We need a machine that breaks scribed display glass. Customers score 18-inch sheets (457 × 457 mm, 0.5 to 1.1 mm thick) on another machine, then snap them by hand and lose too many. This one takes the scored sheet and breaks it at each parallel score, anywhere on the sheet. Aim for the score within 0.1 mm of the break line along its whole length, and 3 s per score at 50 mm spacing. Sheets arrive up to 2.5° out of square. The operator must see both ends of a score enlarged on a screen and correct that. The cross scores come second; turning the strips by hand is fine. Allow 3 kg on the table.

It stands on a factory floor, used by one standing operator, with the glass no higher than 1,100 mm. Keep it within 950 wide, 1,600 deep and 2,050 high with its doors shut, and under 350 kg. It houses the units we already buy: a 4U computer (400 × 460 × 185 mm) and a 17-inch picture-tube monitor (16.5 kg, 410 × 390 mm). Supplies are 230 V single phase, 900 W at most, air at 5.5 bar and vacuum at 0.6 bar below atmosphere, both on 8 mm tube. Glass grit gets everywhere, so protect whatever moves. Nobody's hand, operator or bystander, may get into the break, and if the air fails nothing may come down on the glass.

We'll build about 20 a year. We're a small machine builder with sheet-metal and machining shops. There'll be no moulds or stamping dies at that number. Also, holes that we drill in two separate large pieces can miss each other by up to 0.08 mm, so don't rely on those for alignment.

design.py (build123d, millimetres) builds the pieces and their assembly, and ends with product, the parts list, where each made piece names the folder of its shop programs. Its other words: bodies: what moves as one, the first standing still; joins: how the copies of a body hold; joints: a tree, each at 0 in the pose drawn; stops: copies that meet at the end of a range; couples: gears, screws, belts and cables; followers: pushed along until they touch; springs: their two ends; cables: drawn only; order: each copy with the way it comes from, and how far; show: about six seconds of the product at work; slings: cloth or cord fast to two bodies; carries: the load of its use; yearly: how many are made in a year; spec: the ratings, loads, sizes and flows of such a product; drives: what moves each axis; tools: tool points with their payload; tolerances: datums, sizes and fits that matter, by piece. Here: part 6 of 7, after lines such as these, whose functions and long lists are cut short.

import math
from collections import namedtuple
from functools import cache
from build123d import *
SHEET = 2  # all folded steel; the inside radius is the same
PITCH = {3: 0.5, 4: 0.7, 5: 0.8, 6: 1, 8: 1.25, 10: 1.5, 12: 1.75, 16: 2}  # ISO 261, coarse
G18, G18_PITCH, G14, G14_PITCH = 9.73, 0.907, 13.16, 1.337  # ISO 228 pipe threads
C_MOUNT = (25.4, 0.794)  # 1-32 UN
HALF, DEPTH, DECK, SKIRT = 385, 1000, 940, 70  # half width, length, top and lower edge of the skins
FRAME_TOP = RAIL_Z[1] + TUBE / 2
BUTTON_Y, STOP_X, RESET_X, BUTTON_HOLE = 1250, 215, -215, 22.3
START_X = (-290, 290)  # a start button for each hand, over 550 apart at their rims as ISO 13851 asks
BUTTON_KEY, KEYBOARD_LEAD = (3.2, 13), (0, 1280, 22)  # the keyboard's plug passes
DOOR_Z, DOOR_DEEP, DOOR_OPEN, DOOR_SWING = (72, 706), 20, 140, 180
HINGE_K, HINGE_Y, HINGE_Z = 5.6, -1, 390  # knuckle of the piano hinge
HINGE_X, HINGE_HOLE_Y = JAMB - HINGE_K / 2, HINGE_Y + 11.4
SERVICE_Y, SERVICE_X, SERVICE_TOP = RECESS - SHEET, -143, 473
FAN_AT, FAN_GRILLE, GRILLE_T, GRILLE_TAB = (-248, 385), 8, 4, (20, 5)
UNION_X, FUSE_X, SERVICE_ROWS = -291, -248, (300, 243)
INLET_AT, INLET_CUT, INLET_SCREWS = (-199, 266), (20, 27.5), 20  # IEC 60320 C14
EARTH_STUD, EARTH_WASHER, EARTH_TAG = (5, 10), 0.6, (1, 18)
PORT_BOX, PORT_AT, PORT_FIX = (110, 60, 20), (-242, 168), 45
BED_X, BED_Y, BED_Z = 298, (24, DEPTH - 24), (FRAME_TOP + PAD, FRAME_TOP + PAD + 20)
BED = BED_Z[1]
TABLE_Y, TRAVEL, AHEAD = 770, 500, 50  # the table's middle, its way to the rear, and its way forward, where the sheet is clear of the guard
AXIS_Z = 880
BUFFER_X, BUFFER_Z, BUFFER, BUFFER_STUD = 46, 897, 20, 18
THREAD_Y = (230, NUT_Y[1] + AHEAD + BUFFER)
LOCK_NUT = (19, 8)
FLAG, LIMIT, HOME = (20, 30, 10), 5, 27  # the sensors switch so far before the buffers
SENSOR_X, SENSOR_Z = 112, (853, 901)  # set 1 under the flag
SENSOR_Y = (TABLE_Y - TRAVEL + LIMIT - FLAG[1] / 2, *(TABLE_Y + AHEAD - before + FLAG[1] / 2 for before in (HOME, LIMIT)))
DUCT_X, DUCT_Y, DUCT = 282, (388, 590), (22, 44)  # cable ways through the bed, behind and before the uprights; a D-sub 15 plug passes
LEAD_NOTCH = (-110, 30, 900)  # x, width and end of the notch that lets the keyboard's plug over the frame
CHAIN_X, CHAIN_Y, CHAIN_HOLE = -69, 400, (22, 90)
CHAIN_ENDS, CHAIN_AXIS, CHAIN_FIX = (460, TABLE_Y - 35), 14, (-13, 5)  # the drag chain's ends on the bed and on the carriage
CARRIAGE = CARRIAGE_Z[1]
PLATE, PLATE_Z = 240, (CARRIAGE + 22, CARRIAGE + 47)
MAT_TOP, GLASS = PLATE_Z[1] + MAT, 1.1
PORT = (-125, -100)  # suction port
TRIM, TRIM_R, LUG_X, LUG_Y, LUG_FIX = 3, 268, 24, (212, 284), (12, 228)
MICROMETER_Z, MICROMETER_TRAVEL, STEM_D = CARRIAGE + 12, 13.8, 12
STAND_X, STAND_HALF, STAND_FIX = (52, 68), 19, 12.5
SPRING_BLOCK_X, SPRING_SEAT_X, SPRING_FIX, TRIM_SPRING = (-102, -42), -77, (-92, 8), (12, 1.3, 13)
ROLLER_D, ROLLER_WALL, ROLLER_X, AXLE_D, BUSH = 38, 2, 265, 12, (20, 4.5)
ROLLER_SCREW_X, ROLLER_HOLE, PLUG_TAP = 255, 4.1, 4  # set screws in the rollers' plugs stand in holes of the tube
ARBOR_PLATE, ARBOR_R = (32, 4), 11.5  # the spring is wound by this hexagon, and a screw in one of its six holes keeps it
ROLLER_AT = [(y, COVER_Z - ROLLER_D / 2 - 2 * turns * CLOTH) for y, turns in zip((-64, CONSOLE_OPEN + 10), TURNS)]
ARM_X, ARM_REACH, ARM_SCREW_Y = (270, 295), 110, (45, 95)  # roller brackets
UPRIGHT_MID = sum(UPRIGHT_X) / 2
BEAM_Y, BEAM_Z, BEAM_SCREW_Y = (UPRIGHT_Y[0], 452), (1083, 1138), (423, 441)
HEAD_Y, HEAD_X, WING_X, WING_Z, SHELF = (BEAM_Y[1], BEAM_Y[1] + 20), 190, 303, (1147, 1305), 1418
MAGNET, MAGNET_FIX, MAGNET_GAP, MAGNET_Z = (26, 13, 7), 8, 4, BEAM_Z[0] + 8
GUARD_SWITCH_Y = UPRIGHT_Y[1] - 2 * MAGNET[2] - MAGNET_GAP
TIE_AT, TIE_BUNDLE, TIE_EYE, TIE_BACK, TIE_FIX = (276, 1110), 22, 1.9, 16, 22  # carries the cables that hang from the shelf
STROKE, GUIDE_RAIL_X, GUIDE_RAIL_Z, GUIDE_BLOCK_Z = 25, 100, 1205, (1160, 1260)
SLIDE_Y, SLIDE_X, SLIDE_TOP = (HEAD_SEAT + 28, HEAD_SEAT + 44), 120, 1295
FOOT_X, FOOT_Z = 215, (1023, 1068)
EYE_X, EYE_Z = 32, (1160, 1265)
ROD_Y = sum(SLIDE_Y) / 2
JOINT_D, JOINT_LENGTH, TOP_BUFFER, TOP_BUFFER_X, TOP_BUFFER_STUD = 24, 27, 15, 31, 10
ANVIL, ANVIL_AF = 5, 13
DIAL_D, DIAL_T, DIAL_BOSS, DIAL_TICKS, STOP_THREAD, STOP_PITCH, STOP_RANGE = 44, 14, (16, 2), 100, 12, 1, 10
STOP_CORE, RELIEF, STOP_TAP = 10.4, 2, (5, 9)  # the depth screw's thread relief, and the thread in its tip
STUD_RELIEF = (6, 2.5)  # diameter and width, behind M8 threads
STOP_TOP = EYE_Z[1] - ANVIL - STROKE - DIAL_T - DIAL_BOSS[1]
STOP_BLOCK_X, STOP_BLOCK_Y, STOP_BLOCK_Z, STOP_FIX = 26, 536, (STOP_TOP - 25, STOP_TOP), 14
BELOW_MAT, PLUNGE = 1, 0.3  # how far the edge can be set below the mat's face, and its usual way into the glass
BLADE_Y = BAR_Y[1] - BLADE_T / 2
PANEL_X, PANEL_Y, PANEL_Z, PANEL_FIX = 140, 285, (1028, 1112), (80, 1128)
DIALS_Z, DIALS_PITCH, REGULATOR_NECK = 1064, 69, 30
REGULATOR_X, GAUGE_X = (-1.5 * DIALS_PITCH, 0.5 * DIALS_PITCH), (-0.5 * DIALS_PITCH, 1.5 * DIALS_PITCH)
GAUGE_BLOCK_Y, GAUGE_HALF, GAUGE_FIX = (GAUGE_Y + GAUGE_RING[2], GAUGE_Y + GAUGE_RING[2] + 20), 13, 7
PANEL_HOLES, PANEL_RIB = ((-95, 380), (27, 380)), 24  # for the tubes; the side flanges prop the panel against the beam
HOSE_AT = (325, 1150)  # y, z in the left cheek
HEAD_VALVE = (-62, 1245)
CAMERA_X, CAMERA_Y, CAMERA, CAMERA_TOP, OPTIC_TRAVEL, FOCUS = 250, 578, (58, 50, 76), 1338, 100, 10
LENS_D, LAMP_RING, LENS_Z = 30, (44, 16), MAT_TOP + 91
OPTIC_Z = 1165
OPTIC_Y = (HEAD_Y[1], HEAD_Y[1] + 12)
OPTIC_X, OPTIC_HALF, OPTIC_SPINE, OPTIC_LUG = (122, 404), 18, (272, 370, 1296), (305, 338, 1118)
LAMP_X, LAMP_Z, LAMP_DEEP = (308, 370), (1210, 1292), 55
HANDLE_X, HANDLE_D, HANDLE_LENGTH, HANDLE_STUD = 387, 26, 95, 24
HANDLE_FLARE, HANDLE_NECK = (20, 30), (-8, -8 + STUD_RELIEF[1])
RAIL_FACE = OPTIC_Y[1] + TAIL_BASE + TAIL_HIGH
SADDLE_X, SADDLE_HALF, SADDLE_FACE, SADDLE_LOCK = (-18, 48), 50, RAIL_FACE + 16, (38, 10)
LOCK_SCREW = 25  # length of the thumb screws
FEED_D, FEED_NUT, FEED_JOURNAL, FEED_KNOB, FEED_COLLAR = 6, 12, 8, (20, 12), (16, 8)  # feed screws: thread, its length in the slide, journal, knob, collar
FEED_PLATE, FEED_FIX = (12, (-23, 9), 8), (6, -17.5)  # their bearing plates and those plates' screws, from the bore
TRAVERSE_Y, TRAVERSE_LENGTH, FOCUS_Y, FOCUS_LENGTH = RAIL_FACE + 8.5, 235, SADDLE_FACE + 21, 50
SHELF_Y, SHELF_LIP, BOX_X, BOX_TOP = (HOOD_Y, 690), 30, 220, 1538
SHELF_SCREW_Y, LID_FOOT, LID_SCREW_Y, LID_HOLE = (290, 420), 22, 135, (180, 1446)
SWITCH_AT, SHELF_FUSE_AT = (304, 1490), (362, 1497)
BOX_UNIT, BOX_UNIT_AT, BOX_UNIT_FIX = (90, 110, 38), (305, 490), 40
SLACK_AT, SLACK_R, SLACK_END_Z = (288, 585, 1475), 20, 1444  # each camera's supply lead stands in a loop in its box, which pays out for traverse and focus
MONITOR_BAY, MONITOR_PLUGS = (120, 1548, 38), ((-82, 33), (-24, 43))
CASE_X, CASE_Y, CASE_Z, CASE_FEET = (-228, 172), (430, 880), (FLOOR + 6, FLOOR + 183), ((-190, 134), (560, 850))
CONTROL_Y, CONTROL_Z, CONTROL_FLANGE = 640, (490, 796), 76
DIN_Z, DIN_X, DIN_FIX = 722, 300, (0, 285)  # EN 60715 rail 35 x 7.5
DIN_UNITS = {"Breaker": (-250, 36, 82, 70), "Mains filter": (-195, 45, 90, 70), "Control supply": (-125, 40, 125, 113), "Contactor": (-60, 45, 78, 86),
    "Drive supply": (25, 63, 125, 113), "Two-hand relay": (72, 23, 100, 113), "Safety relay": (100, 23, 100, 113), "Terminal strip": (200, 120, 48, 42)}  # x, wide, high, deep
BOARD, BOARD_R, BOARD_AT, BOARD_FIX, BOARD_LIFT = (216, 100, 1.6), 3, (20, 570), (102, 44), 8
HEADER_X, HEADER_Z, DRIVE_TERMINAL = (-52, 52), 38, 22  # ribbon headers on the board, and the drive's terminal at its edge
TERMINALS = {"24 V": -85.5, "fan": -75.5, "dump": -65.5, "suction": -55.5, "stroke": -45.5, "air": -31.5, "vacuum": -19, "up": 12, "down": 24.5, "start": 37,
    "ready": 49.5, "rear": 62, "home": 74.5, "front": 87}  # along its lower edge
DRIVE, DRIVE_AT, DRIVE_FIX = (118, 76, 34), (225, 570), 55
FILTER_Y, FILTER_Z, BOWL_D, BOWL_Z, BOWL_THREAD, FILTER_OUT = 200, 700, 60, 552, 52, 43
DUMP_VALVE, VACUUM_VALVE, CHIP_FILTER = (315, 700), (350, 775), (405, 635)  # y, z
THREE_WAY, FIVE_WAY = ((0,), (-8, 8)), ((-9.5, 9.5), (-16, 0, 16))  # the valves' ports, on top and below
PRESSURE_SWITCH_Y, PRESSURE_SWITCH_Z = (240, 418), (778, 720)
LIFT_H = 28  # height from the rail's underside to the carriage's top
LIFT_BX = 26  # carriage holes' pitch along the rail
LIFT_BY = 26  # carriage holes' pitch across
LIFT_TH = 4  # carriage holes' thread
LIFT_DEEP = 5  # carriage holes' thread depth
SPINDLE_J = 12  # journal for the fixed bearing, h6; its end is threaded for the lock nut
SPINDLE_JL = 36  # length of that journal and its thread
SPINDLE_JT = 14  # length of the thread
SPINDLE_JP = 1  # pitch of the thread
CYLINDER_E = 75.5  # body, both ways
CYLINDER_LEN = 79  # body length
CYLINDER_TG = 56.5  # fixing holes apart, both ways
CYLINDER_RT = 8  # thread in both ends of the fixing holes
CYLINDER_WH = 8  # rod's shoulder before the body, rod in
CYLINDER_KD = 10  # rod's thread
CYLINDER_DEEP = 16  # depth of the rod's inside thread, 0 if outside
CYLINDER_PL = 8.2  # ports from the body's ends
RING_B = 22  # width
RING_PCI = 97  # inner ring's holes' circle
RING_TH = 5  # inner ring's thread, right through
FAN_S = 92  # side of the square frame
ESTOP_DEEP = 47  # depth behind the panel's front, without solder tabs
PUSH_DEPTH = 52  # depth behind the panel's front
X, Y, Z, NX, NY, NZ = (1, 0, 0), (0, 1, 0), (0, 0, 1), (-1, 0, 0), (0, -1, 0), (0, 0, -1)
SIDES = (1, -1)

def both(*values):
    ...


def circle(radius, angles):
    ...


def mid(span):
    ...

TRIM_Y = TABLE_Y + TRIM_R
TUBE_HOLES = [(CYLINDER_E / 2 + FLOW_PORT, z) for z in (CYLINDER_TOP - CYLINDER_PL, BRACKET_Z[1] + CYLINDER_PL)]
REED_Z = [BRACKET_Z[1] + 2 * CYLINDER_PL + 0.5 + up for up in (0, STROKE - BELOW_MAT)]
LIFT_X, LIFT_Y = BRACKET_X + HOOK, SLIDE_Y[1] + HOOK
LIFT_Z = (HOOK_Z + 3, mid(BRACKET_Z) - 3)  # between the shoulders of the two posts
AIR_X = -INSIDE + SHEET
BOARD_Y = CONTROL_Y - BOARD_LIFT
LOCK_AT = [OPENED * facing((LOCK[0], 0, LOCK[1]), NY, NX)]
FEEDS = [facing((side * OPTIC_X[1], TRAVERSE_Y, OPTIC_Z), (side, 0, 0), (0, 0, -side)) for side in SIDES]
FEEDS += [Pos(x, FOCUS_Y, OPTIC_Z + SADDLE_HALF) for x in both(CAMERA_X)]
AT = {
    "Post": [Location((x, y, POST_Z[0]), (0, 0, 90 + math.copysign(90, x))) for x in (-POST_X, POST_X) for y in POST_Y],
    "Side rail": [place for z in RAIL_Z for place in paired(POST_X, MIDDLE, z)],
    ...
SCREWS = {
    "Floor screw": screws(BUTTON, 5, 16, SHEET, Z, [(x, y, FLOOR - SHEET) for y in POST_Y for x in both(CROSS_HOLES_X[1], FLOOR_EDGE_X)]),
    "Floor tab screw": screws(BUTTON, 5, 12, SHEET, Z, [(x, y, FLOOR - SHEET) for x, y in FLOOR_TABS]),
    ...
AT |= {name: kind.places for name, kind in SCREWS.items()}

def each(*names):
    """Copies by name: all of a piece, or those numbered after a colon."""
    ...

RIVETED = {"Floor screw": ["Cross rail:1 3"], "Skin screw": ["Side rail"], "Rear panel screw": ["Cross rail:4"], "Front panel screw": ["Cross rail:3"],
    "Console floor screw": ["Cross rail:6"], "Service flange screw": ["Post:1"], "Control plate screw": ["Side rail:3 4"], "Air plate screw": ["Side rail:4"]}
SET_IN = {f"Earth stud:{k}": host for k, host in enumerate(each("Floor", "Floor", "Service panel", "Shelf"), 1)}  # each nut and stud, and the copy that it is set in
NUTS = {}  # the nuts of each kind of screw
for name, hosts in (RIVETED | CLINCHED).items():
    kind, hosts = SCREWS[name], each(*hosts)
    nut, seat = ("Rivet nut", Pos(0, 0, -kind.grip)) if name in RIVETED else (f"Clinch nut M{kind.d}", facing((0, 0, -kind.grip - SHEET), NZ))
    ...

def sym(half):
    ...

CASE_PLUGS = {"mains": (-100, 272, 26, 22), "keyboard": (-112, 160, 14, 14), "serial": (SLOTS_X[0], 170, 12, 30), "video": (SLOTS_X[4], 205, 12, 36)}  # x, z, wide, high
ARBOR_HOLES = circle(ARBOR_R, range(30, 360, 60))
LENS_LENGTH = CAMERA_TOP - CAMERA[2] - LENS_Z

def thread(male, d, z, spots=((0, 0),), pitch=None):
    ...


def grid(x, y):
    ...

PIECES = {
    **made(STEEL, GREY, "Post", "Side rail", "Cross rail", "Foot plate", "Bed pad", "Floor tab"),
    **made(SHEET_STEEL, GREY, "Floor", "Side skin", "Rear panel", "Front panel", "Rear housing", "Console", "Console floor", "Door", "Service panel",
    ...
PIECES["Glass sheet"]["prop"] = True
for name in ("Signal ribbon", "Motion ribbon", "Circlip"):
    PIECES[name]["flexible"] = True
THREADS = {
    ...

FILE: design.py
    "Feed collar": [{"male": False, "d": 4, "pitch": PITCH[4], "from": [FEED_COLLAR[0] / 2, 0, FEED_COLLAR[1] / 2], "to": [FEED_JOURNAL / 2, 0, FEED_COLLAR[1] / 2]}],
    "Head block": thread(False, LIFT_TH, (LIFT_H, LIFT_H - LIFT_DEEP), grid(LIFT_BX / 2, LIFT_BY / 2)),
    "Ball screw": thread(True, SPINDLE_J, (-SPINDLE_JL, SPINDLE_JT - SPINDLE_JL), pitch=SPINDLE_JP),
    "Bearing nut": thread(False, SPINDLE_J, (0, LOCK_NUT[1]), pitch=SPINDLE_JP),
    "Table buffer": thread(True, 6, (-BUFFER_STUD, 0)),
    "Head buffer": thread(True, 4, (-TOP_BUFFER_STUD, 0)),
    "Position sensor": thread(True, 8, (0, SENSOR_Z[1] - SENSOR_Z[0]), pitch=1),
    "Ring bearing inner": thread(False, RING_TH, (RING_B, 0), circle(RING_PCI / 2, range(0, 360, 36))),
    "Suction fitting": thread(True, G14, (-6, 0), pitch=G14_PITCH),
    **{name: thread(True, G18, (-6, 0), pitch=G18_PITCH) for name in ("Gauge fitting", "Flow control")},
    "Gauge stem": thread(True, G18, (-8, 0), pitch=G18_PITCH),
    **{name: thread(True, 6, (-30, 0)) for name in ("Trim clamp", "Depth lock")},
    **{name: thread(True, 5, (-LOCK_SCREW, 0)) for name in ("Saddle lock", "Focus lock")},
    **{name: thread(True, FEED_D, (-long, -FEED_PLATE[2] - FEED_COLLAR[1])) for name, long in (("Traverse screw", TRAVERSE_LENGTH), ("Focus screw", FOCUS_LENGTH))},
    "Roller spring drum": [{"male": False, "d": 4, "pitch": PITCH[4], "from": [ROLLER_D / 2 - ROLLER_WALL, 0, ROLLER_SCREW_X],
        "to": [AXLE_D / 2, 0, ROLLER_SCREW_X]}],
    "Roller spring arbor": thread(False, 6, (ARM_X[0], ARM_X[0] - 14)) + thread(False, 4, (ARM_X[0], ARM_X[0] - ARBOR_PLATE[1]), ARBOR_HOLES),
    "Cylinder body": thread(False, CYLINDER_RT, (CYLINDER_LEN, CYLINDER_LEN - 16), grid(CYLINDER_TG / 2, CYLINDER_TG / 2))
    + [{"male": False, "d": G18, "pitch": G18_PITCH, "from": [0, -CYLINDER_E / 2, z], "to": [0, 7.5 - CYLINDER_E / 2, z]}
        for z in (CYLINDER_PL, CYLINDER_LEN - CYLINDER_PL)],
    "Cylinder rod": thread(False, CYLINDER_KD, (CYLINDER_LEN + CYLINDER_WH, CYLINDER_LEN + CYLINDER_WH - CYLINDER_DEEP)),
    "Floating joint": thread(True, 8, (-12, 0)) + thread(True, CYLINDER_KD, (JOINT_LENGTH + 13, JOINT_LENGTH)),
    "Spring post": thread(True, 5, (-9.5, 0)),
    "Bar pivot": thread(True, 8, (-13, 0)),
    "Regulator": thread(True, REGULATOR_NECK, (9, -SHEET), pitch=1.5),
    "Regulator nut": thread(False, REGULATOR_NECK, (0, 6), pitch=1.5),
    "Light source": thread(False, 4, (0, 11), grid(0, 25)),
    "Camera": thread(False, C_MOUNT[0], (LENS_LENGTH, LENS_LENGTH + 7), pitch=C_MOUNT[1]),
    "Lens": thread(True, C_MOUNT[0], (LENS_LENGTH + 4, LENS_LENGTH), pitch=C_MOUNT[1]),
    "Optics supply": thread(False, 4, (0, 7), grid(0, BOX_UNIT_FIX)),
    "Anvil": thread(True, 8, (ANVIL + 14, ANVIL + STUD_RELIEF[1])),
    "Slide": thread(False, 8, (EYE_Z[1] - FOOT_Z[0], SLIDE_TOP - FOOT_Z[0]), [(0, ROD_Y - SLIDE_Y[0])]),
    "Depth screw": thread(True, STOP_THREAD, (STOP_BLOCK_Z[0] - STOP_RANGE - STOP_TOP, -RELIEF), pitch=STOP_PITCH),
    "Stop block": thread(False, STOP_THREAD, (0, STOP_BLOCK_Z[0] - STOP_TOP), pitch=STOP_PITCH),
    "Rail handle": thread(True, 8, (-HANDLE_STUD, HANDLE_NECK[0])),
    "Optics rail": [{"male": False, "d": 8, "pitch": PITCH[8], "from": [HANDLE_X - OPTIC_X[0], 0, 0],
        "to": [HANDLE_X - OPTIC_X[0], RAIL_FACE - OPTIC_Y[1], 0]}],
}
for name, threads in THREADS.items():
    PIECES[name]["threads"] = threads


# Bodies and joins


def joined(how, *pairs):
    """Copy by copy where both names give as many, otherwise the first spread evenly over the second, in order."""
    rows = [(each(a), each(b)) for a, b in pairs]
    return [[a, second[k * len(second) // len(first)], how] for first, second in rows for k, a in enumerate(first)]


def pair(k):
    """The numbers of the two screws that belong to copy k."""
    return f"{2 * k - 1} {2 * k}"

def set_in(host):
    """The nuts and studs that are set in that piece."""
    return [name for name, copy in SET_IN.items() if copy in each(host)]


BODIES = {
    "frame": each("Post:1"),
    "screw": each("Ball screw", "Fixed bearing inner", "Floating bearing inner", "Circlip", "Bearing spacer", "Bearing nut", "Coupling", "Motor shaft"),
    "table": each("Carriage", "Table block", "Table block screw", "Ball nut", "Nut screw", "Nut bracket", "Nut bracket screw", "Sensor flag", "Flag screw",
        "End wall", "End wall screw", "Ring bearing outer", "Outer ring screw", "Rim pad", "Rim pad screw", "Trim clamp", "Micrometer stand",
        "Micrometer sleeve", "Spring block", "Trim spring", "Stand screw", "Stem screw", "Chain end:2", "Chain screw:3 4", "Rear cover", "Clamp bar",
        "Clamp bar screw", "Cover keeper", "Keeper screw", "Cover strip", "Cover strip screw", "Grease nipple"),
    "turntable": each("Vacuum plate", "Ring bearing inner", "Inner ring screw", "Sealing washer", "Mat", "Locating pin", "Suction fitting",
        "Trim lug", "Lug screw", "Glass sheet"),
    "thimble": each("Micrometer spindle"),
    "head": each("Slide", "Head block", "Head block screw", "Cylinder rod", "Floating joint", "Head buffer", "Anvil", "Spring post:1 2", "Bar holder",
        "Bar insert", "Insert sleeve", "Insert strip", "Insert screw", "Bar pivot", "Bar washer", "Bar lock screw", "Level block", "Level block screw",
        "Level screw", "Level nut"),
    "depth stop": each("Depth screw", "Depth washer", "Depth end screw"),
    "door": each("Door", "Door baffle", "Door buffer", "Door buffer screw", "Hinge moving leaf", "Door screw", "Lock barrel", "Lock nut", *set_in("Door")),
    "latch": each("Lock plug", "Lock cam", "Cam screw"),
}
for k, (end, hand) in enumerate((("rear", "right"), ("front", "left")), 1):
    BODIES[f"{end} roller"] = each(f"Roller:{k}", f"Roller spring drum:{k}", f"Roller bush:{k}", f"Roller screw:{pair(k)}")
    BODIES[f"pointer {k}"] = each(f"Gauge pointer:{k}")
    BODIES[f"{hand} saddle"] = each(f"Saddle:{k}", f"Saddle lock:{k}", f"Gib:{k}", f"Gib screw:{pair(k)}", f"Focus stop:{pair(k)}", f"Feed plate:{k + 2}",
        f"Feed plate screw:{pair(k + 2)}", f"Slide felt:{pair(k)}")
    BODIES[f"{hand} camera"] = each(*(f"{name}:{k}" for name in ("Lens holder", "Focus lock", "Lens screw", "Lens", "Camera", "Ring lamp")), f"Gib:{k + 2}",
        f"Gib screw:{pair(k + 2)}", f"Slide felt:{pair(k + 2)}")
    BODIES[f"{hand} traverse screw"] = each(f"Traverse screw:{k}", f"Feed collar:{k}", f"Collar screw:{k}")
    BODIES[f"{hand} focus screw"] = each(f"Focus screw:{k}", f"Feed collar:{k + 2}", f"Collar screw:{k + 2}")

# The screws of head, table and index drive, the anvil and the floating joint get threadlocker, which is not listed as a join
JOINS = [
    *joined("weld", ("Side rail:1 3", "Post:3"), ("Side rail:1 3", "Post:4"), ("Side rail:2 4", "Post:1"), ("Side rail:2 4", "Post:2"),
        ("Cross rail:1 4", "Post:1"), ("Cross rail:1 4", "Post:3"), ("Cross rail:3 6", "Post:2"), ("Cross rail:3 6", "Post:4")),
    *joined("weld", ("Cross rail:2 5", "Side rail:1 3"), ("Cross rail:2 5", "Side rail:2 4"), ("Foot plate", "Post"), ("Bed pad", "Cross rail:4 5 6")),
    *joined("weld", ("Floor tab", "Side rail:1 2"), ("Door baffle", "Door")),
    *([*each(name), host, "crimp"] for name, host in SET_IN.items() if name.startswith("Rivet")),
    *([*each(name), host, "press"] for name, host in SET_IN.items() if not name.startswith("Rivet")),  # clinched: the sheet flows into their grooves
    *joined("press", ("Board standoff", "Control plate")),  # clinched likewise
    *joined("press", ("Support dowel", "Bed"), ("Upright dowel", "Bed"), ("Head dowel", "Beam"), ("Locating pin", "Vacuum plate"), ("Shaft seal", "Retainer"),
        ("Floating bearing inner", "Ball screw")),
    *joined("press", ("Roller bush", "Roller"), ("Roller spring drum", "Roller")),  # a push fit in the raw tube, where a set screw holds each
    *joined("press", ("Mains plug", "Mains inlet"), ("Monitor plugs", "Monitor"), ("Ribbon plug:1 2", "Computer brackets")),  # plugged in by hand
    *joined("clamp", ("Coupling", "Ball screw"), ("Coupling", "Motor shaft")),
    *joined("snap", *((name, "Top-hat rail") for name in DIN_UNITS), ("Shelf grommet", "Shelf"), ("Side grommet:1 2 3 4", "Box lid"),
        ("Side grommet:5", "Left cheek"), ("Side grommet:6 7", "Gauge panel"), ("Cord grommet", "Shelf")),
    *joined("snap", ("Hole plug:1 2 3 4", "Side skin:1"), ("Hole plug:5 6 7 8", "Side skin:2"), ("Lamp switch housing", "Shelf")),
    *joined("glue", ("Tie base", "Head plate"), ("Rear cover", "Roller:1"), ("Front cover", "Roller:2"), ("Slide felt:1 2 3 4", "Saddle"),
        ("Slide felt:5 6 7 8", "Lens holder")),
    *joined("rests", ("Monitor", "Shelf"), ("Mat", "Vacuum plate"), ("Glass sheet", "Mat")),
]

# Each doweled pair is screwed together and lined up before coating. Its dowel holes are then drilled and reamed through both pieces,
#   which are marked and stay a set; the holes are masked
REAMED_TOGETHER = [*(["Bed", name] for name in ("Fixed support", "Floating support", "Motor mount", "Upright")), ["Beam", "Head plate"]]


# Motion


def joint(name, kind, on, moves, at, axis, span=None, **more):
    return {"name": name, "type": kind, "on": on, "moves": moves, "at": list(at), "axis": list(axis), **({"range": list(span)} if span else {}), **more}


def stop(name, at, *pair):
    return {"joint": name, "at": at, "between": list(pair)}


LEAD, MICROMETER_PITCH = 5, 0.5
MICROMETER_TURN = round(360 * MICROMETER_TRAVEL / MICROMETER_PITCH)
DEPTH_TURN = 360 * STOP_RANGE // STOP_PITCH
JOINTS = [
    joint("index", "slide", "frame", "table", (0, TABLE_Y, CARRIAGE), Y, (-TRAVEL, AHEAD)),
    joint("screw", "hinge", "frame", "screw", (0, THREAD_Y[0], AXIS_Z), Y),
    joint("trim", "hinge", "table", "turntable", (0, TABLE_Y, PLATE_Z[0]), Z, sym(TRIM), holds_by=["Trim clamp-1", "Trim lug-1"]),
    joint("micrometer", "screw", "table", "thimble", (STAND_X[1], TRIM_Y, MICROMETER_Z), X, sym(MICROMETER_TURN), pitch=MICROMETER_PITCH),
    joint("stroke", "slide", "frame", "head", (0, ROD_Y, SLIDE_TOP), Z, (-STROKE, 0)),
    joint("depth", "screw", "frame", "depth stop", (0, ROD_Y, STOP_TOP), Z, (0, DEPTH_TURN), pitch=STOP_PITCH, holds_by=["Depth lock-1", "Depth screw-1"]),
    joint("door", "hinge", "frame", "door", (HINGE_X, HINGE_Y, HINGE_Z), Z, (-DOOR_OPEN, DOOR_SWING - DOOR_OPEN), holds_by="hand"),
    joint("latch", "hinge", "door", "latch", LOCK_AT[0].position, LOCK_AT[0].z_axis.direction, (-90, 0), holds_by=["Lock barrel-1", "Lock plug-1"]),
]
STOPS = [
    stop("index", -TRAVEL, "Nut bracket-1", "Table buffer-1"),
    stop("index", AHEAD, "Nut bracket-1", "Table buffer-2"),
    stop("stroke", -STROKE, "Anvil-1", "Depth screw-1"),
    stop("stroke", 0, "Head buffer-1", "Cylinder bracket-1"),
    stop("depth", 0, "Depth screw-1", "Stop block-1"),
    stop("depth", DEPTH_TURN, "Depth washer-1", "Stop block-1"),
    *(stop("trim", at, "Trim lug-1", "Trim clamp-1") for at in sym(TRIM)),
    stop("door", -DOOR_OPEN, "Door buffer-1", "Service panel-1"),
]
COUPLES = [{"follows": "screw", "drive": "index", "ratio": -360 / LEAD, "between": ["Ball screw-1", "Ball nut-1"], "unit": True}]
FEED_TURN = 360 / PITCH[FEED_D]  # degrees of a knob for each mm
for k, (end, hand, side) in enumerate((("rear", "right", 1), ("front", "left", -1)), 1):
    JOINTS += [
        joint(f"{end} roller", "hinge", "frame", f"{end} roller", (0, *ROLLER_AT[k - 1]), X),
        joint(f"pointer {k}", "hinge", "frame", f"pointer {k}", (GAUGE_X[k - 1], PANEL_Y, DIALS_Z), Y, (0, 270), holds_by="load"),
        joint(f"{hand} optics", "slide", "frame", f"{hand} saddle", (side * CAMERA_X, RAIL_FACE, OPTIC_Z), (side, 0, 0), (-OPTIC_TRAVEL, 0),
            holds_by=[f"Saddle lock-{k}", f"Optics rail-{k}"]),
        joint(f"{hand} focus", "slide", f"{hand} saddle", f"{hand} camera", (side * CAMERA_X, SADDLE_FACE, OPTIC_Z), Z, sym(FOCUS),
            holds_by=[f"Focus lock-{k}", f"Saddle-{k}"]),
        joint(f"{hand} traverse knob", "hinge", "frame", f"{hand} traverse screw", FEEDS[k - 1].position, (side, 0, 0), (0, OPTIC_TRAVEL * FEED_TURN)),
        joint(f"{hand} focus knob", "hinge", f"{hand} saddle", f"{hand} focus screw", FEEDS[k + 1].position, Z, sym(FOCUS * FEED_TURN)),
    ]
    COUPLES += [
        {"follows": f"{hand} optics", "drive": f"{hand} traverse knob", "ratio": -1 / FEED_TURN, "between": [f"Saddle-{k}", f"Traverse screw-{k}"]},
        {"follows": f"{hand} focus", "drive": f"{hand} focus knob", "ratio": -1 / FEED_TURN, "between": [f"Lens holder-{k}", f"Focus screw-{k}"]},
    ]
    STOPS += [
        stop(f"{hand} optics", -OPTIC_TRAVEL, f"Saddle-{k}", f"Saddle stop-{2 * k - 1}"),
        stop(f"{hand} optics", 0, f"Saddle-{k}", f"Saddle stop-{2 * k}"),
        stop(f"{hand} focus", FOCUS, f"Lens holder-{k}", f"Focus stop-{2 * k - 1}"),
        stop(f"{hand} focus", -FOCUS, f"Lens holder-{k}", f"Focus stop-{2 * k}"),
    ]

SPRINGS = [{"copy": "Trim spring-1", "from": ["table", [SPRING_SEAT_X, TRIM_Y, MICROMETER_Z]], "to": ["turntable", [-LUG_X, TRIM_Y, MICROMETER_Z]]}]
SPRINGS += [{"copy": f"Lift spring-{k}", "from": ["head", [x, LIFT_Y, LIFT_Z[0]]], "to": ["frame", [x, LIFT_Y, LIFT_Z[1]]]}
    for k, x in enumerate(both(LIFT_X), 1)]

SCORES = [BLADE_Y - TABLE_Y + y for y in (150, 0, -150)]  # table positions at three scores
SETTING = BELOW_MAT + GLASS - PLUNGE  # of the depth screw
KNOBS = {f"{hand} {name} knob": way * FEED_TURN for hand in ("right", "left") for name, way in (("traverse", 40), ("focus", 4))}
SHOW = [{"move": {"index": AHEAD - LIMIT}, "seconds": 0.5},
    {"move": {"depth": round(360 * SETTING / STOP_PITCH), "pointer 1": 108, "pointer 2": 27, "micrometer": 720, **KNOBS}, "seconds": 0.8},
    {"move": {"micrometer": 0}, "seconds": 0.3}]
for score in SCORES:
    SHOW += [{"move": {"index": score}, "seconds": 1.5}, {"move": {"stroke": SETTING - STROKE}, "seconds": 0.25}, {"move": {"stroke": 0}, "seconds": 0.25}]
SHOW += [{"move": {"index": 0, **dict.fromkeys(KNOBS, 0)}, "seconds": 2}]

# Cables and tubes
#
# 230 V, 4 A: inlet, two fuses T 6.3 A, breaker, filter, terminal strip. From there the computer (1.1 A) and, up the right upright and
#   by the shelf's fuse T 3.15 A and switch, the monitor (0.4 A) and the two 12 V supplies. The filter also feeds the 24 V supply and the contactor.
# Earth: the inlet's lead has a stud of its own in the floor. Floor, service panel and shelf each have a stud and a lead to the terminal strip,
#   whose earth terminals bond the control plate and the frame. The seats of the panels' screws are masked; the hinge bonds the door.
# 48 V, 5 A: from the drive supply, which the contactor feeds, to the stepper drive (5 A peak) and the motor (2.8 A, 4 x 0.75 mm2).
#   The encoder returns to the drive. Step, direction, and enable and alarm with their 0 V join the motion card by the terminal board and its ribbon.
# 24 V, 5 A: from the control supply to the two relays and the terminal board (fuse 2 A), and from that to the fan (0.15 A),
#   three valve coils (0.17 A each) and nine inputs (10 mA each), which the computer's cards work by the ribbons.
# 12 V, 4 A on each side of the shelf: light source (1.7 A) and camera (0.2 A). The cameras' signals go to the video card.
# Stop: both channels of the mushroom button and of the guard switch go to the safety relay. It takes the drive's torque off and drops
#   the contactor, which cuts the 48 V, and the dump valve; the springs then lift the bar. The blue button resets it, in series with the
#   contactor's mirror contact, and its last contact is the input "ready".
# Start: the two-hand relay has one contact in the stroke valve's lead, one at the drive's speed limit and one at the input "start". With
#   the buttons let go the motor keeps its torque and holds the table, and the drive allows 10 mm/s, for jogging and homing from the keys.
#   If the bar isn't up half a second after that, the computer drops the dump valve; the pressure switch at its outlet shows that it has.
# Air, 5.5 bar: union, filter, dump valve, two regulators with gauges (down 4 bar, up 1 bar), stroke valve, flow controls, cylinder.
#   The regulators let air flow back, so the dump valve empties the cylinder wherever the stroke valve stands.
# Vacuum, -0.6 bar: union, valve, chip filter, drag chain, suction fitting.

RUBBER, PALE, LOOM, RED, OLIVE, BLUE, EARTH = "black rubber", "#cfcabf plastic", "#8f8d93 plastic", "#7a1f2b plastic", "#4a4a28 plastic", "#2f5fa8 plastic", "#7fa52e plastic"


def cable(d, finish, *points):
    """Through points on the frame, or on the body that a point names first."""
    spots = [Vector(*point[-3:]) for point in points]
    legs = [(b - a).normalized() for a, b in zip(spots, spots[1:])]
    ways = [legs[0], *((a + b).normalized() for a, b in zip(legs, legs[1:])), legs[-1]]
    return {"d": d, "finish": finish, "through": [[point[0] if len(point) > 3 else "frame", list(spot), [round(k, 3) for k in way]]
        for point, spot, way in zip(points, spots, ways)]}


def beside(path, x=0, y=0, z=0):
    return [(a + x, b + y, c + z) for a, b, c in path]


def clip(name, side, k=0):
    """Out of a terminal on the top (1) or the bottom (-1) of a unit on the rail."""
    x, _, high, deep = DIN_UNITS[name]
    return [(x + 9 * k, CONTROL_Y - deep + 26, DIN_Z + side * (high / 2 + out)) for out in (0, 10)]


def jumper(finish, start, end, side, k=0, j=0):
    a, b = clip(start, side, k), clip(end, side, j)
    crest = (mid((a[0][0], b[0][0])), mid((a[0][1], b[0][1])), side * max(side * a[1][2], side * b[1][2]) + side * 22)
    return cable(4, finish, *a, crest, *b[::-1])


def into_board(name, side):
    x, y, z = BOARD_AT[0] + TERMINALS[name], BOARD_Y - 6, BOARD_AT[1] - BOARD[1] / 2
    return [(x + side * 35, y - 12, z - 42), (x, y, z - 14), (x, y, z + 1)]


def on_air_plate(y, z, out=9):
    return AIR_X + out, y, z


def off_stud(k):
    """Out of the tag on that earth stud."""
    return [tuple((AT["Earth tag"][k] * Pos(EARTH_TAG[1] + out, 0, 2)).position) for out in (0, 10)]


VIDEO, SERIAL, KEYS, POWER = ((CASE_PLUGS[name][0], CASE_Y[0] - 36, CASE_PLUGS[name][1]) for name in ("video", "serial", "keyboard", "mains"))
LEFT_LOOM = [(-290, 110, 300), (-312, 110, 440), (-312, 112, 520), (-295, 105, 640), (-280, 104, 690)]
OVER_LEFT = [(-255, 125, 760), (-225, 250, 780), (-225, 420, 720)]
RIGHT_LOOM = [(280, 300, 760), (316, 325, 600), (317, 330, 240), (312, 365, 155), (305, 445, 155), (298, 485, 250), (288, 490, 420)]
RISER = [(300, 385, 770), (DUCT_X, DUCT_Y[0], 850), (DUCT_X, DUCT_Y[0], 950), (TIE_AT[0], BEAM_Y[0] - TIE_BACK, TIE_AT[1]), (270, 392, 1220), (275, 365, 1330),
    (289, 332, 1400), (290, 330, 1432)]
SLEEVE = [(-DUCT_X, DUCT_Y[0], 840), (-DUCT_X, DUCT_Y[0], 950), (-286, 390, 1050), (-268, 372, 1102), (-216, 340, 1135), (-172, 326, 1149), (-135, *HOSE_AT)]
LEFT_DOWN = [(-280, 400, 780), (-240, 470, 620), (-170, 570, 490)]
ROUND_BOARD = [(112, 560, 615), (118, 575, 545), (80, 585, 472)]
UNDER_BED = [(0, 1030, 850), *((0, y, mid((FRAME_TOP, BED_Z[0]))) for y in (990, 925)), (0, 870, 832), (60, 680, 830)]
CHAIN_Z, CHAIN_R, CHAIN_TURN = BED + CHAIN_AXIS, (CHAIN_X - PORT[0]) / 2, CHAIN_ENDS[1] + 20 + AHEAD / 2
CHAIN = [(CHAIN_X, CHAIN_ENDS[0] + 10, CHAIN_Z), *(("table", x, y, CHAIN_Z)
    for x, y in ((CHAIN_X, CHAIN_TURN - 5), *((CHAIN_X - CHAIN_R + u, CHAIN_TURN + v) for u, v in circle(CHAIN_R, range(0, 181, 45))),
    (PORT[0], CHAIN_ENDS[1] + 10)))]
VALVE_Y, VALVE_X, VALVE_Z = HEAD_Y[0] - 9, *HEAD_VALVE
PORT_Y, LAMP_Y = PANEL_Y + 54, OPTIC_Y[0] - LAMP_DEEP / 2
FIRST_BOX = (BOX_UNIT_AT[0], BOX_UNIT_AT[1] - BOX_UNIT[1] / 2, SHELF + 20)
LID_Y = both(LID_HOLE[0])
LID_FRONT, LID_REAR = (mid(SHELF_Y) + y for y in LID_Y)
SLACK_X, SLACK_Y, SLACK_Z = SLACK_AT
SLACK = [*((SLACK_X - SLACK_R, SLACK_Y, SHELF + z) for z in (-13, 12)), *((SLACK_X - u, SLACK_Y, SLACK_Z + v) for u, v in circle(SLACK_R, range(0, 181, 45))),
    *((SLACK_X + SLACK_R, SLACK_Y - SLACK_R + u, SLACK_END_Z + SLACK_R - v) for u, v in circle(SLACK_R, (0, 45, 90))),
    (SLACK_X + SLACK_R, BOX_UNIT_AT[1] + BOX_UNIT[1] / 2, SLACK_END_Z)]

CABLES = [
    # mains
    cable(8, RUBBER, (INLET_AT[0], SERVICE_Y - 55, INLET_AT[1]), (-199, -48, 265), (-195, -85, 215), (-188, -108, 80), (-186, -150, 8), (-180, -300, 4)),
    *(cable(3, finish, (INLET_AT[0], 40, INLET_AT[1] + k), (-200, 55, INLET_AT[1] + k), (-222, 76, mid((z, INLET_AT[1]))), (FUSE_X + 2, 66, z),
        (FUSE_X + 2, 52, z)) for finish, k, z in zip((RUBBER, BLUE), (7, -7), SERVICE_ROWS)),
    *(cable(3, finish, (FUSE_X - 2, 52, z), (FUSE_X - 2, 68, z), (-272, 100, z + 15), *beside(LEFT_LOOM[1:] + OVER_LEFT, k * 2), (-250 + 9 * k, 550, 648),
        *clip("Breaker", -1, k)[::-1]) for finish, k, z in zip((RUBBER, BLUE), SIDES, SERVICE_ROWS)),
    cable(3, EARTH, (INLET_AT[0], 40, INLET_AT[1]), (-199, 60, 264), (-180, 125, 190), (-178, 114, 130), *off_stud(0)[::-1]),
    *(cable(3, EARTH, *off_stud(k), *start, *beside(LEFT_LOOM + OVER_LEFT, 0, -2 * k), (-150, 500, 646), (140, 575, 650),
        *clip("Terminal strip", -1, -2 - k)[::-1]) for k, start in ((1, [(-262, 170, 150), (-275, 125, 230)]), (2, [(-268, 45, 200), (-275, 95, 235)]))),
    cable(3, EARTH, *off_stud(3), (322, 324, 1436), (303, 331, 1448), *beside(RISER[::-1], -7, -1), (276, 440, 688), (214, 578, 648),
        *clip("Terminal strip", -1, 1)[::-1]),
    cable(24, LOOM, *LEFT_LOOM),
    jumper(RUBBER, "Breaker", "Mains filter", 1), jumper(RUBBER, "Mains filter", "Control supply", -1, 1, -1),
        jumper(RUBBER, "Control supply", "Contactor", 1, 1, -1), jumper(RUBBER, "Contactor", "Drive supply", -1, 1, -2),
    cable(6, RUBBER, *clip("Mains filter", 1, 1), (-150, 600, 820), (130, 610, 820), *clip("Terminal strip", 1, -4)[::-1]),
    cable(7, RUBBER, POWER, (-98, 375, 264), (-17, 330, 200), (70, 300, 145), (140, 290, 134), (231, 290, 206), (275, 295, 390), (290, 300, 570),
        (265, 420, 660), (236, 590, 660), *clip("Terminal strip", -1, 4)[::-1]),
    cable(8, RUBBER, *clip("Terminal strip", -1, 2), (225, 580, 650), (285, 440, 690), *beside(RISER, -3, -6), (305, 315, 1478), (345, 310, 1497),
        (SHELF_FUSE_AT[0], 300, SHELF_FUSE_AT[1]), (SHELF_FUSE_AT[0], SHELF_Y[0] + 32, SHELF_FUSE_AT[1])),
    cable(3, RUBBER, (SHELF_FUSE_AT[0] - 3, SHELF_Y[0] + 32, SHELF_FUSE_AT[1]), (358, 300, 1500), (330, 312, 1505), (310, 296, 1500),
        (SWITCH_AT[0] + 5.5, SHELF_Y[0] + 26, SWITCH_AT[1] + 10)),
    cable(5, RUBBER, (SWITCH_AT[0] - 5.5, SHELF_Y[0] + 26, SWITCH_AT[1]), (298, 300, 1488), (300, 400, 1445), FIRST_BOX),
    cable(5, RUBBER, (290, 545, 1440), (288, 570, 1444), (280, 630, 1447), (240, LID_FRONT, 1449), (0, LID_FRONT, 1450), (-240, LID_FRONT, 1449),
        (-280, 630, 1447), (-288, 570, 1444), (-290, 545, 1440)),
    cable(7, RUBBER, (MONITOR_PLUGS[0][0], 312, 1482), (-80, 295, 1478), (-50, 276, 1456), (0, 274, 1446), (120, 285, 1436), (200, LID_REAR, 1442),
        (240, LID_REAR, 1442), (285, 330, 1470), (285, 410, 1445), (285, *FIRST_BOX[1:])),
    # drive
    cable(4, RED, *clip("Drive supply", -1, 2), (90, 570, 635), (170, 610, 635), (190, 623, 620), (190, 623, DRIVE_AT[1] + DRIVE[1] / 2)),
    cable(7, RUBBER, (0, 106, 852), (0, 108, 830), (60, 150, 790), (220, 260, 795), *beside(RIGHT_LOOM, 0, 4), (265, 560, 485), (245, 623, 510),
        (245, 623, DRIVE_AT[1] - DRIVE[1] / 2)),
    cable(5, RUBBER, (0, 89, 857), (0, 91, 830), (60, 135, 785), (220, 250, 790), *beside(RIGHT_LOOM, 0, -4), (245, 560, 485), (225, 623, 510),
        (225, 623, DRIVE_AT[1] - DRIVE[1] / 2)),
    cable(26, LOOM, *RIGHT_LOOM),
    cable(4, PALE, (BOARD_AT[0] + BOARD[0] / 2, BOARD_Y - 6, BOARD_AT[1] + DRIVE_TERMINAL), (148, 624, 585), (DRIVE_AT[0] - DRIVE_FIX + 6, 622, DRIVE_AT[1])),
    # 24 V and sensors
    cable(4, RED, *clip("Control supply", -1, 1), (-118, 590, 540), *into_board("24 V", -1)),
    cable(4, RED, *clip("Control supply", 1, -1), (-90, 550, 815), (60, 550, 815), *clip("Safety relay", 1)[::-1]),
    jumper(RED, "Contactor", "Safety relay", 1, 1, -1),
    jumper(RED, "Two-hand relay", "Safety relay", -1, -1, 1),
    *(cable(3, RUBBER, *clip(relay, -1, 1), (130 + k, 570, 642), (180 + k, 610, 636), (200 + k, 623, 620), (200 + k, 623, DRIVE_AT[1] + DRIVE[1] / 2))
        for relay, k in (("Two-hand relay", 0), ("Safety relay", 10))),
    *(cable(3, RUBBER, *clip(relay, -1, k), *ROUND_BOARD, *into_board(name, 1))
        for name, relay, k in (("dump", "Safety relay", -1), ("stroke", "Two-hand relay", 0), ("start", "Two-hand relay", -1), ("ready", "Safety relay", 0))),
    cable(3, RUBBER, (FAN_AT[0], 24, FAN_AT[1] + FAN_S / 2), (-250, 32, 445), (-275, 80, 470), *beside(LEFT_LOOM[2:] + OVER_LEFT, 0, 4), (-170, 560, 500),
        *into_board("fan", -1)),
    *(cable(4, RUBBER, on_air_plate(y + 55, z, 30), on_air_plate(y + 55, z, 50), (-250, 430, z - 50), (-180, 560, 500), *end)
        for (y, z), end in ((DUMP_VALVE, [(-60, 570, 465), *(clip("Safety relay", -1, -1) + ROUND_BOARD)[::-1]]), (VACUUM_VALVE, into_board("suction", -1)))),
    *(cable(4, RUBBER, on_air_plate(y, z, 25), on_air_plate(y, z, 45), (-235, y + 40, z - 20), (-215, 480, 640), (-150, 565, 490), *into_board(name, -1))
        for name, y, z in zip(("air", "vacuum"), PRESSURE_SWITCH_Y, PRESSURE_SWITCH_Z)),
    cable(3.5, RUBBER, (SENSOR_X, SENSOR_Y[0], SENSOR_Z[0]), (SENSOR_X, SENSOR_Y[0], 835), (125, 330, 780), (135, 520, 740), (140, 590, 530),
        *into_board("rear", 1)),
    *(cable(3.5, RUBBER, (SENSOR_X, y, SENSOR_Z[0]), (SENSOR_X, y, 838), (120, y - 40, 815), (124 + k, 625, 808), (124 + k, 595, 750), (140 + k, 595, 530),
        *into_board(name, 1)) for name, y, k in zip(("home", "front"), SENSOR_Y[1:], (0, 5))),
    cable(3, RUBBER, (VALVE_X + 55, HEAD_Y[0] - 30, VALVE_Z), (VALVE_X + 55, 405, VALVE_Z - 3), (-50, 345, 1180), *beside(SLEEVE[::-1] + LEFT_DOWN, 0, 3, 3),
        (-60, 570, 468), *(clip("Two-hand relay", -1) + ROUND_BOARD)[::-1]),
    *(cable(3, RUBBER, (-CYLINDER_E / 2, ROD_Y, z + 8), (-50, ROD_Y, z + 8), (-58 + k, 485, 1365), (-58 + k, 450, 1366), (-75 + k, 400, 1320), (-95, 335, 1180),
        *beside(SLEEVE[::-1] + LEFT_DOWN, 0, k, 3), *into_board(name, -1)) for name, z, k in zip(("down", "up"), REED_Z, (-3, 0))),
    # stop circuit and console
    *(cable(5, RUBBER, (x, BUTTON_Y, DECK - deep), (x, BUTTON_Y - 2, 870), (0.6 * x, 1130, 838), *beside(UNDER_BED, k), (85 + k, 590, 815),
        *clip(relay, 1, pole)[::-1]) for x, deep, k, relay,
        pole in ((STOP_X - 5, ESTOP_DEEP, 20, "Safety relay", 1), (START_X[0] - 10, PUSH_DEPTH, -20, "Two-hand relay", -1),
        (START_X[1] - 10, PUSH_DEPTH, 7, "Two-hand relay", 1), (RESET_X - 10, PUSH_DEPTH, -7, "Safety relay", -1))),
    cable(4, RUBBER, (UPRIGHT_MID + MAGNET[0] / 2, GUARD_SWITCH_Y, MAGNET_Z), (304, GUARD_SWITCH_Y + 1, MAGNET_Z), (309, 550, 1062), (296, 582, 1005),
        (DUCT_X, DUCT_Y[1], 950), (DUCT_X, DUCT_Y[1], 850), (240, 560, 690), (130, 553, 645), *clip("Safety relay", -1)[::-1]),
    cable(5, RUBBER, (*KEYBOARD_LEAD[:2], DECK), (*KEYBOARD_LEAD[:2], 915), (-30, 1200, 860), *beside(UNDER_BED[:4], LEAD_NOTCH[0]), (-130, 760, 720),
        (-240, 620, 400), (-262, 420, 150), (-200, 345, 131), (-75, 315, 129), (-30, 338, 127), (-70, 358, 130), (KEYS[0], 378, 155), KEYS),
    # video and serial
    cable(7, PALE, VIDEO, (-6, 378, 200), (10, 335, 150), (54, 295, 132), (160, 240, 131), (250, 228, 132), (315, 228, 185), (318, 230, 400), (322, 235, 600),
        *beside(RISER, 4, 4), (280, 318, 1460), (240, LID_REAR, 1451), (200, LID_REAR, 1451), (90, 286, 1446), (15, 284, 1462), (-20, 296, 1479),
        (MONITOR_PLUGS[1][0], 312, 1482)),
    cable(4, RUBBER, ("right camera", CAMERA_X, CAMERA_Y, CAMERA_TOP + 10), ("right camera", CAMERA_X, CAMERA_Y, CAMERA_TOP + 25), (261, 589, 1405),
        (262, 590, 1432), (250, 560, 1475), (250, 400, 1480), *beside(RISER[::-1], -4, 5), (300, 345, 600), (240, 305, 230), (130, 315, 135), (30, 350, 165),
        (VIDEO[0], 378, 194), (VIDEO[0], VIDEO[1], 194)),
    cable(4, RUBBER, ("left camera", -CAMERA_X, CAMERA_Y, CAMERA_TOP + 10), ("left camera", -CAMERA_X, CAMERA_Y, CAMERA_TOP + 25), (-261, 589, 1405),
        (-262, 590, 1428), (-258, 625, 1445), (-235, LID_FRONT, 1444), (-200, LID_FRONT, 1444), (0, LID_FRONT + 12, 1446), (200, LID_FRONT, 1444),
        (235, LID_FRONT, 1444), (256, 625, 1455), (246, 580, 1480), (246, 400, 1484), *beside(RISER[::-1], 4, -5), (304, 340, 600), (244, 300, 230),
        (130, 310, 135), (30, 345, 175), (VIDEO[0], 378, 216), (VIDEO[0], VIDEO[1], 216)),
    *(cable(3, RUBBER, *((f"{hand} camera", side * (CAMERA_X + 4), CAMERA_Y, CAMERA_TOP + z) for z in (10, 25)), *((side * x, y, z) for x, y, z in SLACK))
        for hand, side in zip(("right", "left"), SIDES)),
    cable(7, RUBBER, SERIAL, (SERIAL[0] - 2, 375, 165), (-120, 320, 135), (-131, 240, 128), (-95, 215, 128), (-68, 190, 128), (-105, 150, 128),
        (-170, 160, 135), (-238, 90, 166), (PORT_AT[0], 45, PORT_AT[1]), (PORT_AT[0], SERVICE_Y, PORT_AT[1])),
    cable(5, PALE, (PORT_AT[0], SERVICE_Y - PORT_BOX[2] - 36, PORT_AT[1]), (-240, -50, 168), (-212, -78, 158), (-194, -100, 110), (-190, -125, 20),
        (-192, -180, 3), (-200, -300, 3)),
    # lamps
    *(cable(8, RUBBER, (side * 335, *FIRST_BOX[1:]), (side * 337, 420, 1440), (side * 340, 400, 1418), (side * 345, 400, 1395), (side * 371, 400, 1340),
        (side * 392, 400, 1262), (side * 380, 402, 1215), (side * 350, 418, 1190), (side * mid(LAMP_X), LAMP_Y - 3, 1198),
        (side * mid(LAMP_X), LAMP_Y, LAMP_Z[0])) for side in SIDES),
    cable(8, RUBBER, (-290, *FIRST_BOX[1:]), (-290, 400, 1450), (-290, 345, 1452), (-290, 330, 1420), (-290, 333, 1390), (-297, 352, 1330), (-328, 380, 1292),
        (-mid(LAMP_X), 402, 1278), (-mid(LAMP_X), OPTIC_Y[0] - LAMP_DEEP, 1276)),
    *(cable(6, RUBBER, (side * mid(LAMP_X), LAMP_Y, LAMP_Z[1]), (side * mid(LAMP_X), LAMP_Y + 2, 1304), (side * 339, 478, 1322), (side * 339, 530, 1290),
        (side * 335, 570, 1150), (f"{hand} camera", side * 295, CAMERA_Y, LENS_Z + 9),
        (f"{hand} camera", side * (CAMERA_X + LAMP_RING[0] / 2), CAMERA_Y, LENS_Z + 8)) for hand, side in zip(("right", "left"), SIDES)),
    # air
    cable(8, PALE, (UNION_X, 42, SERVICE_ROWS[0]), (UNION_X, 58, 302), (-288, 84, 350), (-296, 82, 450), (-312, 82, 640), (-296, 100, 700),
        (AIR_X + FILTER_OUT, 116, FILTER_Z), (AIR_X + FILTER_OUT, FILTER_Y - 68, FILTER_Z)),
    cable(8, RED, (AIR_X + FILTER_OUT, FILTER_Y + 35, FILTER_Z), (-288, 252, 695), (-270, 262, 630), (-225, 268, 575), (-165, 280, 561), (-101, 300, 578),
        (-130, 330, 630), (-260, 325, 625), (-318, 309, 645), on_air_plate(DUMP_VALVE[0] + THREE_WAY[1][0], DUMP_VALVE[1] - 31)),
    cable(4, RED, on_air_plate(DUMP_VALVE[0], DUMP_VALVE[1] + 31), on_air_plate(306, 743, 12), on_air_plate(256, 744, 14), on_air_plate(241, 752, 14),
        on_air_plate(PRESSURE_SWITCH_Y[0], PRESSURE_SWITCH_Z[0] - 15, 14)),
    cable(6, OLIVE, on_air_plate(DUMP_VALVE[0], DUMP_VALVE[1] + 31), (-318, 317, 740), (-292, 326, 752), (-284, 378, 790), *beside(SLEEVE, 0, 0, -3),
        (-108, 345, 1145), (-99, 378, 1128), (-99, 380, 1102), (-118, 372, 1082), (-152, 340, 1078), (-183, 322, 1058), (-165, 345, 1026), (-130, 372, 1045),
        (REGULATOR_X[0] - 13, 356, DIALS_Z), (REGULATOR_X[0] - 13, PORT_Y, DIALS_Z)),
    cable(15, "#3a3a42 rubber", *SLEEVE),
    cable(6, BLUE, (REGULATOR_X[0], PORT_Y, DIALS_Z - 13), (REGULATOR_X[0], 365, 1050), (-40, 425, 1048), (REGULATOR_X[1], 365, 1050),
        (REGULATOR_X[1], PORT_Y, DIALS_Z - 13)),
    *(cable(6, BLUE, (x + 13, PORT_Y, DIALS_Z), (x + 13, 365, DIALS_Z), (mid((x + 13, gauge)), 393, DIALS_Z), (gauge, 365, DIALS_Z),
        (gauge, GAUGE_BLOCK_Y[1] + 12, DIALS_Z)) for x, gauge in zip(REGULATOR_X, GAUGE_X)),
    *(cable(6, BLUE, (x, PORT_Y, DIALS_Z + 13), (x, 358, 1078), (u + 4, v, 1100), (u + 4, v + 1, 1128), (VALVE_X + k, 430, 1180),
        (VALVE_X + k, VALVE_Y, VALVE_Z - 31)) for x, k, (u, v) in zip(REGULATOR_X, FIVE_WAY[1][::2], PANEL_HOLES)),
    *(cable(6, BLUE, (VALVE_X + k, VALVE_Y, VALVE_Z + 31), (VALVE_X + k, VALVE_Y - 2, 1295), (-20 + k, 405, z - 8), (x - 8, 415, z), (x, HEAD_Y[0] - 8, z),
        (x, ROD_Y - 15, z)) for (x, z), k in zip(TUBE_HOLES, FIVE_WAY[0])),
    # vacuum
    cable(8, RUBBER, (UNION_X, 42, SERVICE_ROWS[1]), (UNION_X, 60, 246), (-270, 115, 330), (-268, 135, 430), (-243, 160, 570), (-235, 220, 690),
        (-270, 336, 718), (-308, 342, 724), on_air_plate(VACUUM_VALVE[0] + THREE_WAY[1][0], VACUUM_VALVE[1] - 31)),
    cable(8, RUBBER, on_air_plate(VACUUM_VALVE[0], VACUUM_VALVE[1] + 31), (-314, 352, 826), (-278, 358, 828), (-255, 390, 760), (-296, 400, 690),
        on_air_plate(CHIP_FILTER[0], CHIP_FILTER[1] + 25, 20)),
    cable(4, RUBBER, on_air_plate(CHIP_FILTER[0] + 12, CHIP_FILTER[1] + 25, 10), (-320, 418, 683),
        on_air_plate(PRESSURE_SWITCH_Y[1], PRESSURE_SWITCH_Z[1] - 15, 12)),
    cable(
        8, BLUE, on_air_plate(*CHIP_FILTER, 36), (-270, 400, 637), (-130, 365, 720), (CHAIN_X, 368, 835), (CHAIN_X, 392, 882), (CHAIN_X, 428, CHAIN_Z),
            (CHAIN_X, CHAIN_ENDS[0] - 10, CHAIN_Z), *CHAIN,
        ("table", PORT[0], CHAIN_ENDS[1] - 12, CHAIN_Z), ("table", PORT[0], 698, CHAIN_Z), ("turntable", PORT[0], TABLE_Y + PORT[1] + 3, 916),
            ("turntable", PORT[0], TABLE_Y + PORT[1], PLATE_Z[0] - 10),
    ),
    cable(12, RUBBER, *CHAIN),
]

# Order of assembly


def put(way, travel, *names, **more):
    return [{"put": each(*names), "from": list(way), "travel": travel, **more}]


def along(name, *path):
    return [{"put": [f"@{name}"], "path": [list(move) for move in path]}]


def driven(*names):
    """Screws and other pieces that go in along their own axis, one step for each direction."""
    steps = []
    for name in names:
        piece, ways = name.partition(":")[0], {}
        for copy in each(name):
            way = AT[piece][int(copy.rpartition("-")[2]) - 1].z_axis.direction
            ways.setdefault(tuple(round(k, 4) + 0 for k in way), []).append(copy)
        steps += [{"put": found, "from": list(way), "travel": (SCREWS[piece].length if piece in SCREWS else 40) + 20} for way, found in ways.items()]
    return steps


def built(name, first, *steps):
    """A group that is built aside."""
    return [{"group": name, "steps": [{"put": each(first)}, *sum(steps, [])]}]


def fitted(name, way, travel):
    return [{"put": [f"@{name}"], "from": list(way), "travel": travel}]


def nutted(host, way, travel):
    """A sheet that gets its nuts and studs on the bench."""
    name = host.lower().partition(":")[0]
    return built(name, host, driven(*set_in(host))) + fitted(name, way, travel)


def feed(k, screw, long):
    """A feed screw gets its plate and collar on the bench, and is turned into its slide."""
    way, name = FEEDS[k - 1].z_axis.direction, f"feed {k}"
    bench = built(name, f"Feed plate:{k}", put(way, long + 10, screw), put(-way, long + 10, f"Feed collar:{k}"), driven(f"Collar screw:{k}"))
    return bench + fitted(name, way, long + 10) + driven(f"Feed plate screw:{pair(k)}")


ORDER = sum([
    [{"put": ["Cross rail-1"]}], put(NX, 100, "Post:1"), put(X, 100, "Post:3"), put(Y, 100, "Side rail"), put(NY, 100, "Cross rail:4"),

        put(Y, 600, "Cross rail:2 5"), put(Y, 100, "Cross rail:3 6"), put(Y, 100, "Post:2 4"),
    put(NZ, 50, "Foot plate"), put(Z, 50, "Bed pad", "Floor tab"), driven(*(NUTS[name] for name in RIVETED)), put(NZ, 50, "Foot nut"), put(NZ, 120, "Levelling foot"),
    built("floor", "Floor", driven(*set_in("Floor"))), along("floor", (0, 0, 10), (0, -1100, 0)), driven("Floor screw", "Floor tab screw"),
    # controls and air
    built("controls", "Control plate", driven(*set_in("Control plate")), put(Y, 30, "Board standoff"), put(NY, 30, "Top-hat rail"), driven("Top-hat screw"),
        put(NY, 30, *DIN_UNITS), put(NY, 30, "Stepper drive"), driven("Drive screw"), put(NY, 30, "Terminal board"), driven("Board screw")),
    fitted("controls", Z, 500), put(Z, 60, "Control shim"), driven("Control plate screw"),
    built("air", "Air plate", driven(*set_in("Air plate")), put(X, 50, "Filter head", "Filter bowl"), driven("Filter screw"),
        put(X, 50, "Supply valve", "Chip filter", "Pressure switch"), driven("Supply valve screw", "Chip filter screw", "Pressure switch screw")),
    along("air", (40, 0, 0), (0, 0, 450)), driven("Air plate screw"),
    [{"put": each("Computer case", "Computer supply", "Computer cards", "Computer brackets", "Computer plugs"), "path": [[0, 0, 15], [0, -900, 0]]}],
        put(Z, 60, "Computer bracket"), driven("Case screw", "Computer screw"),
    [{"put": each("Signal ribbon", "Motion ribbon", "Ribbon plug"), "in_place": "threaded"}],  # laid in and plugged by hand
    nutted("Service post", Z, 50), driven("Service post screw", "Earth washer:1 2", "Earth tag:1 2", "Earth nut:1 2"),
    built("service", "Service panel", driven(*set_in("Service panel")), driven("Earth washer:3", "Earth tag:3", "Earth nut:3"),
        put(Y, 40, "Fan frame", "Fan rotor"), put(NY, 30, "Fan grille:1"), put(Y, 30, "Fan grille:2"), driven("Fan screw"), put(Y, 20, "Fan nut"),
        put(NY, 50, "Union", "Fuse holder", "Mains inlet", "Port box", "Port plug"), put(Y, 40, "Union nut", "Fuse holder nut:1 2"),
        driven("Inlet screw", "Port box screw")),
    fitted("service", NY, 100), driven("Service flange screw", "Service edge screw"), put(NY, 100, "Rear panel"), driven("Rear panel screw"),
    # bed, screw and table
    built("bed", "Bed", put(Z, 30, "Upright dowel", "Support dowel"), put(Z, 30, "Upright"), driven("Upright screw"), put(Z, 30, "Table rail"),
        driven("Table rail screw"), put(Y, 450, "Table block:1 2"), put(Y, 150, "Table block:3 4"), put(NZ, 60, "Position sensor"),
        put(Z, 30, "Sensor nut", "Chain end:1"), driven("Chain screw:1 2", "Grease nipple:1 2 3 4")),
    fitted("bed", Z, 300), driven("Bed screw"),
    built(
        "spindle", "Nut bracket", put(NY, 700, "Ball screw", "Ball nut"), driven("Nut screw", "Grease nipple:5"),
        put(NY, 80, "Fixed support"), put(NY, 80, "Fixed bearing outer:1", "Fixed bearing inner:1"),
            put(NY, 80, "Fixed bearing outer:2", "Fixed bearing inner:2"), put(NY, 60, "Bearing spacer"), put(NY, 60, "Retainer"), put(NY, 60, "Shaft seal"),
            driven("Retainer screw"), put(NY, 40, "Bearing nut"),
        put(Y, 40, "Floating bearing outer", "Floating bearing inner"), put(Y, 20, "Circlip"),
            built("floating end", "Floating support", put(NY, 30, "Table buffer:2")), fitted("floating end", Y, 40), put(Y, 30, "Table buffer:1"),
        put(NY, 40, "Motor mount"), built("motor", "Coupling", put(NY, 40, "Motor caps", "Motor stator", "Motor shaft", "Motor encoder")),
            fitted("motor", NY, 60), driven("Motor screw"),
    ),
    fitted("spindle", Z, 100), driven("Support screw"),
    built("carriage", "Carriage", put(NZ, 20, "Sensor flag", "Chain end:2"), driven("Flag screw", "Chain screw:3 4"), put(NY, 30, "End wall"),
        driven("End wall screw"), put(Z, 40, "Rim pad"), driven("Rim pad screw"),
        put(Z, 40, "Ring bearing outer", "Ring bearing inner"), driven("Outer ring screw")),
    fitted("carriage", Z, 250), driven("Table block screw", "Nut bracket screw"),
    put(Z, 40, "Trim lug"), put(Z, 40, "Micrometer stand"), built("spring block", "Spring block", put(X, 60, "Trim spring")), fitted("spring block", Z, 50),
        driven("Stand screw"), put(X, 100, "Micrometer sleeve", "Micrometer spindle"), driven("Stem screw", "Trim clamp"),
    built("plate", "Vacuum plate", put(NZ, 30, "Suction fitting"), put(Z, 20, "Locating pin")),
    fitted("plate", Z, 80), put(Z, 20, "Sealing washer"), driven("Inner ring screw", "Lug screw"), put(Z, 20, "Mat"),
    # way covers
    put(Z, 60, "Rear roller bracket", "Front roller bracket"), driven("Roller bracket screw"), put(Z, 60, "Guide post"), put(Z, 60, "Edge guide"),
        driven("Guide end screw", "Guide post screw"),
    *(
        built(f"roller {k}", f"Roller:{k}", put((side, 0, 0), 200, f"Roller spring drum:{k}", f"Roller spring arbor:{k}"),
            put((-side, 0, 0), 40, f"Roller bush:{k}"), put((-side, 0, 0), 40, f"Stub axle:{k}"), driven(f"Roller screw:{pair(k)}")) + fitted(f"roller {k}", Z, 80)
        for k, side in enumerate(SIDES, 1)
    ),
    driven("Axle screw"), put(Z, 20, "Cover strip:1"), [{"put": each("Rear cover", "Front cover"), "in_place": "wound"}], driven("Cover keeper", "Keeper screw"),
        put(NY, 20, "Clamp bar"), put(Z, 20, "Cover strip:2"), driven("Clamp bar screw", "Cover strip screw", "Arbor screw"),
    # bridge and head
    put(Z, 50, "Beam"), driven("Beam screw"), put(Y, 30, "Head dowel"), put(Z, 30, "Guard switch"), put(NY, 30, "Screw-on tie"),
        driven("Guard switch screw", "Tie screw"),
    put(Y, 60, "Head plate"), driven("Head plate screw"), put(Y, 30, "Head rail"), driven("Head rail screw"), put(Z, 200, "Head block:1 2"),
        put(Z, 100, "Head block:3 4"), put(NY, 60, "Gusset"), driven("Gusset screw"),
    built("stop", "Stop block", put(Z, 60, "Depth screw"), put(NZ, 20, "Depth washer"), driven("Depth end screw", "Depth lock")), fitted("stop", Y, 80),
        driven("Stop block screw"),
    built("cylinder", "Cylinder bracket", put(Z, 30, "Cylinder body", "Cylinder rod", "Reed switch"), driven("Cylinder screw", "Flow control"),
        put(NZ, 50, "Floating joint")), fitted("cylinder", Y, 100), driven("Cylinder bracket screw"),
    built("slide", "Slide", put(NZ, 20, "Anvil"), put(Z, 20, "Head buffer"), driven("Spring post:1 2")), along("slide", (0, 0, -14), (0, 100, 0)),
        driven("Head block screw"),  # the floating joint's stud is turned into the slide
    put(Z, 220, "Lift spring"), driven("Spring post:3 4"), put(NY, 60, "Stroke valve"), driven("Stroke valve screw"),
    built("bar", "Bar holder", put(Y, 20, "Bar insert"), put(Y, 20, "Insert sleeve"), put(Y, 20, "Insert strip"), driven("Insert screw")),
        fitted("bar", Y, 100), driven("Bar pivot"), put(NY, 10, "Bar washer"), driven("Bar lock screw"), put(Y, 40, "Level block"),
        driven("Level block screw", "Level nut", "Level screw"),
    put(Z, 30, "Roof spacer"), put(Y, 150, "Guard roof"), driven("Roof screw"), put(Y, 30, "Depth guard"), driven("Depth guard screw"),
    built(
        "gauges", "Gauge panel", put(Z, 20, "Side grommet:6 7"), put(NZ, 30, "Gauge block"), driven("Gauge block screw", "Gauge fitting"), put(NY, 50, "Gauge ring"),
            *(put(NY, 50, *(f"Gauge {part}:{k}" for part in ("stem", "case", "dial", "pointer"))) for k in (1, 2)), put(Y, 50, "Regulator"),
            put(NY, 40, "Regulator nut"),
    ),
    fitted("gauges", NY, 200), driven("Gauge panel screw"), nutted("Right cheek", NY, 200), nutted("Left cheek", NY, 200),
        driven("Cheek screw", "Side grommet:5"),
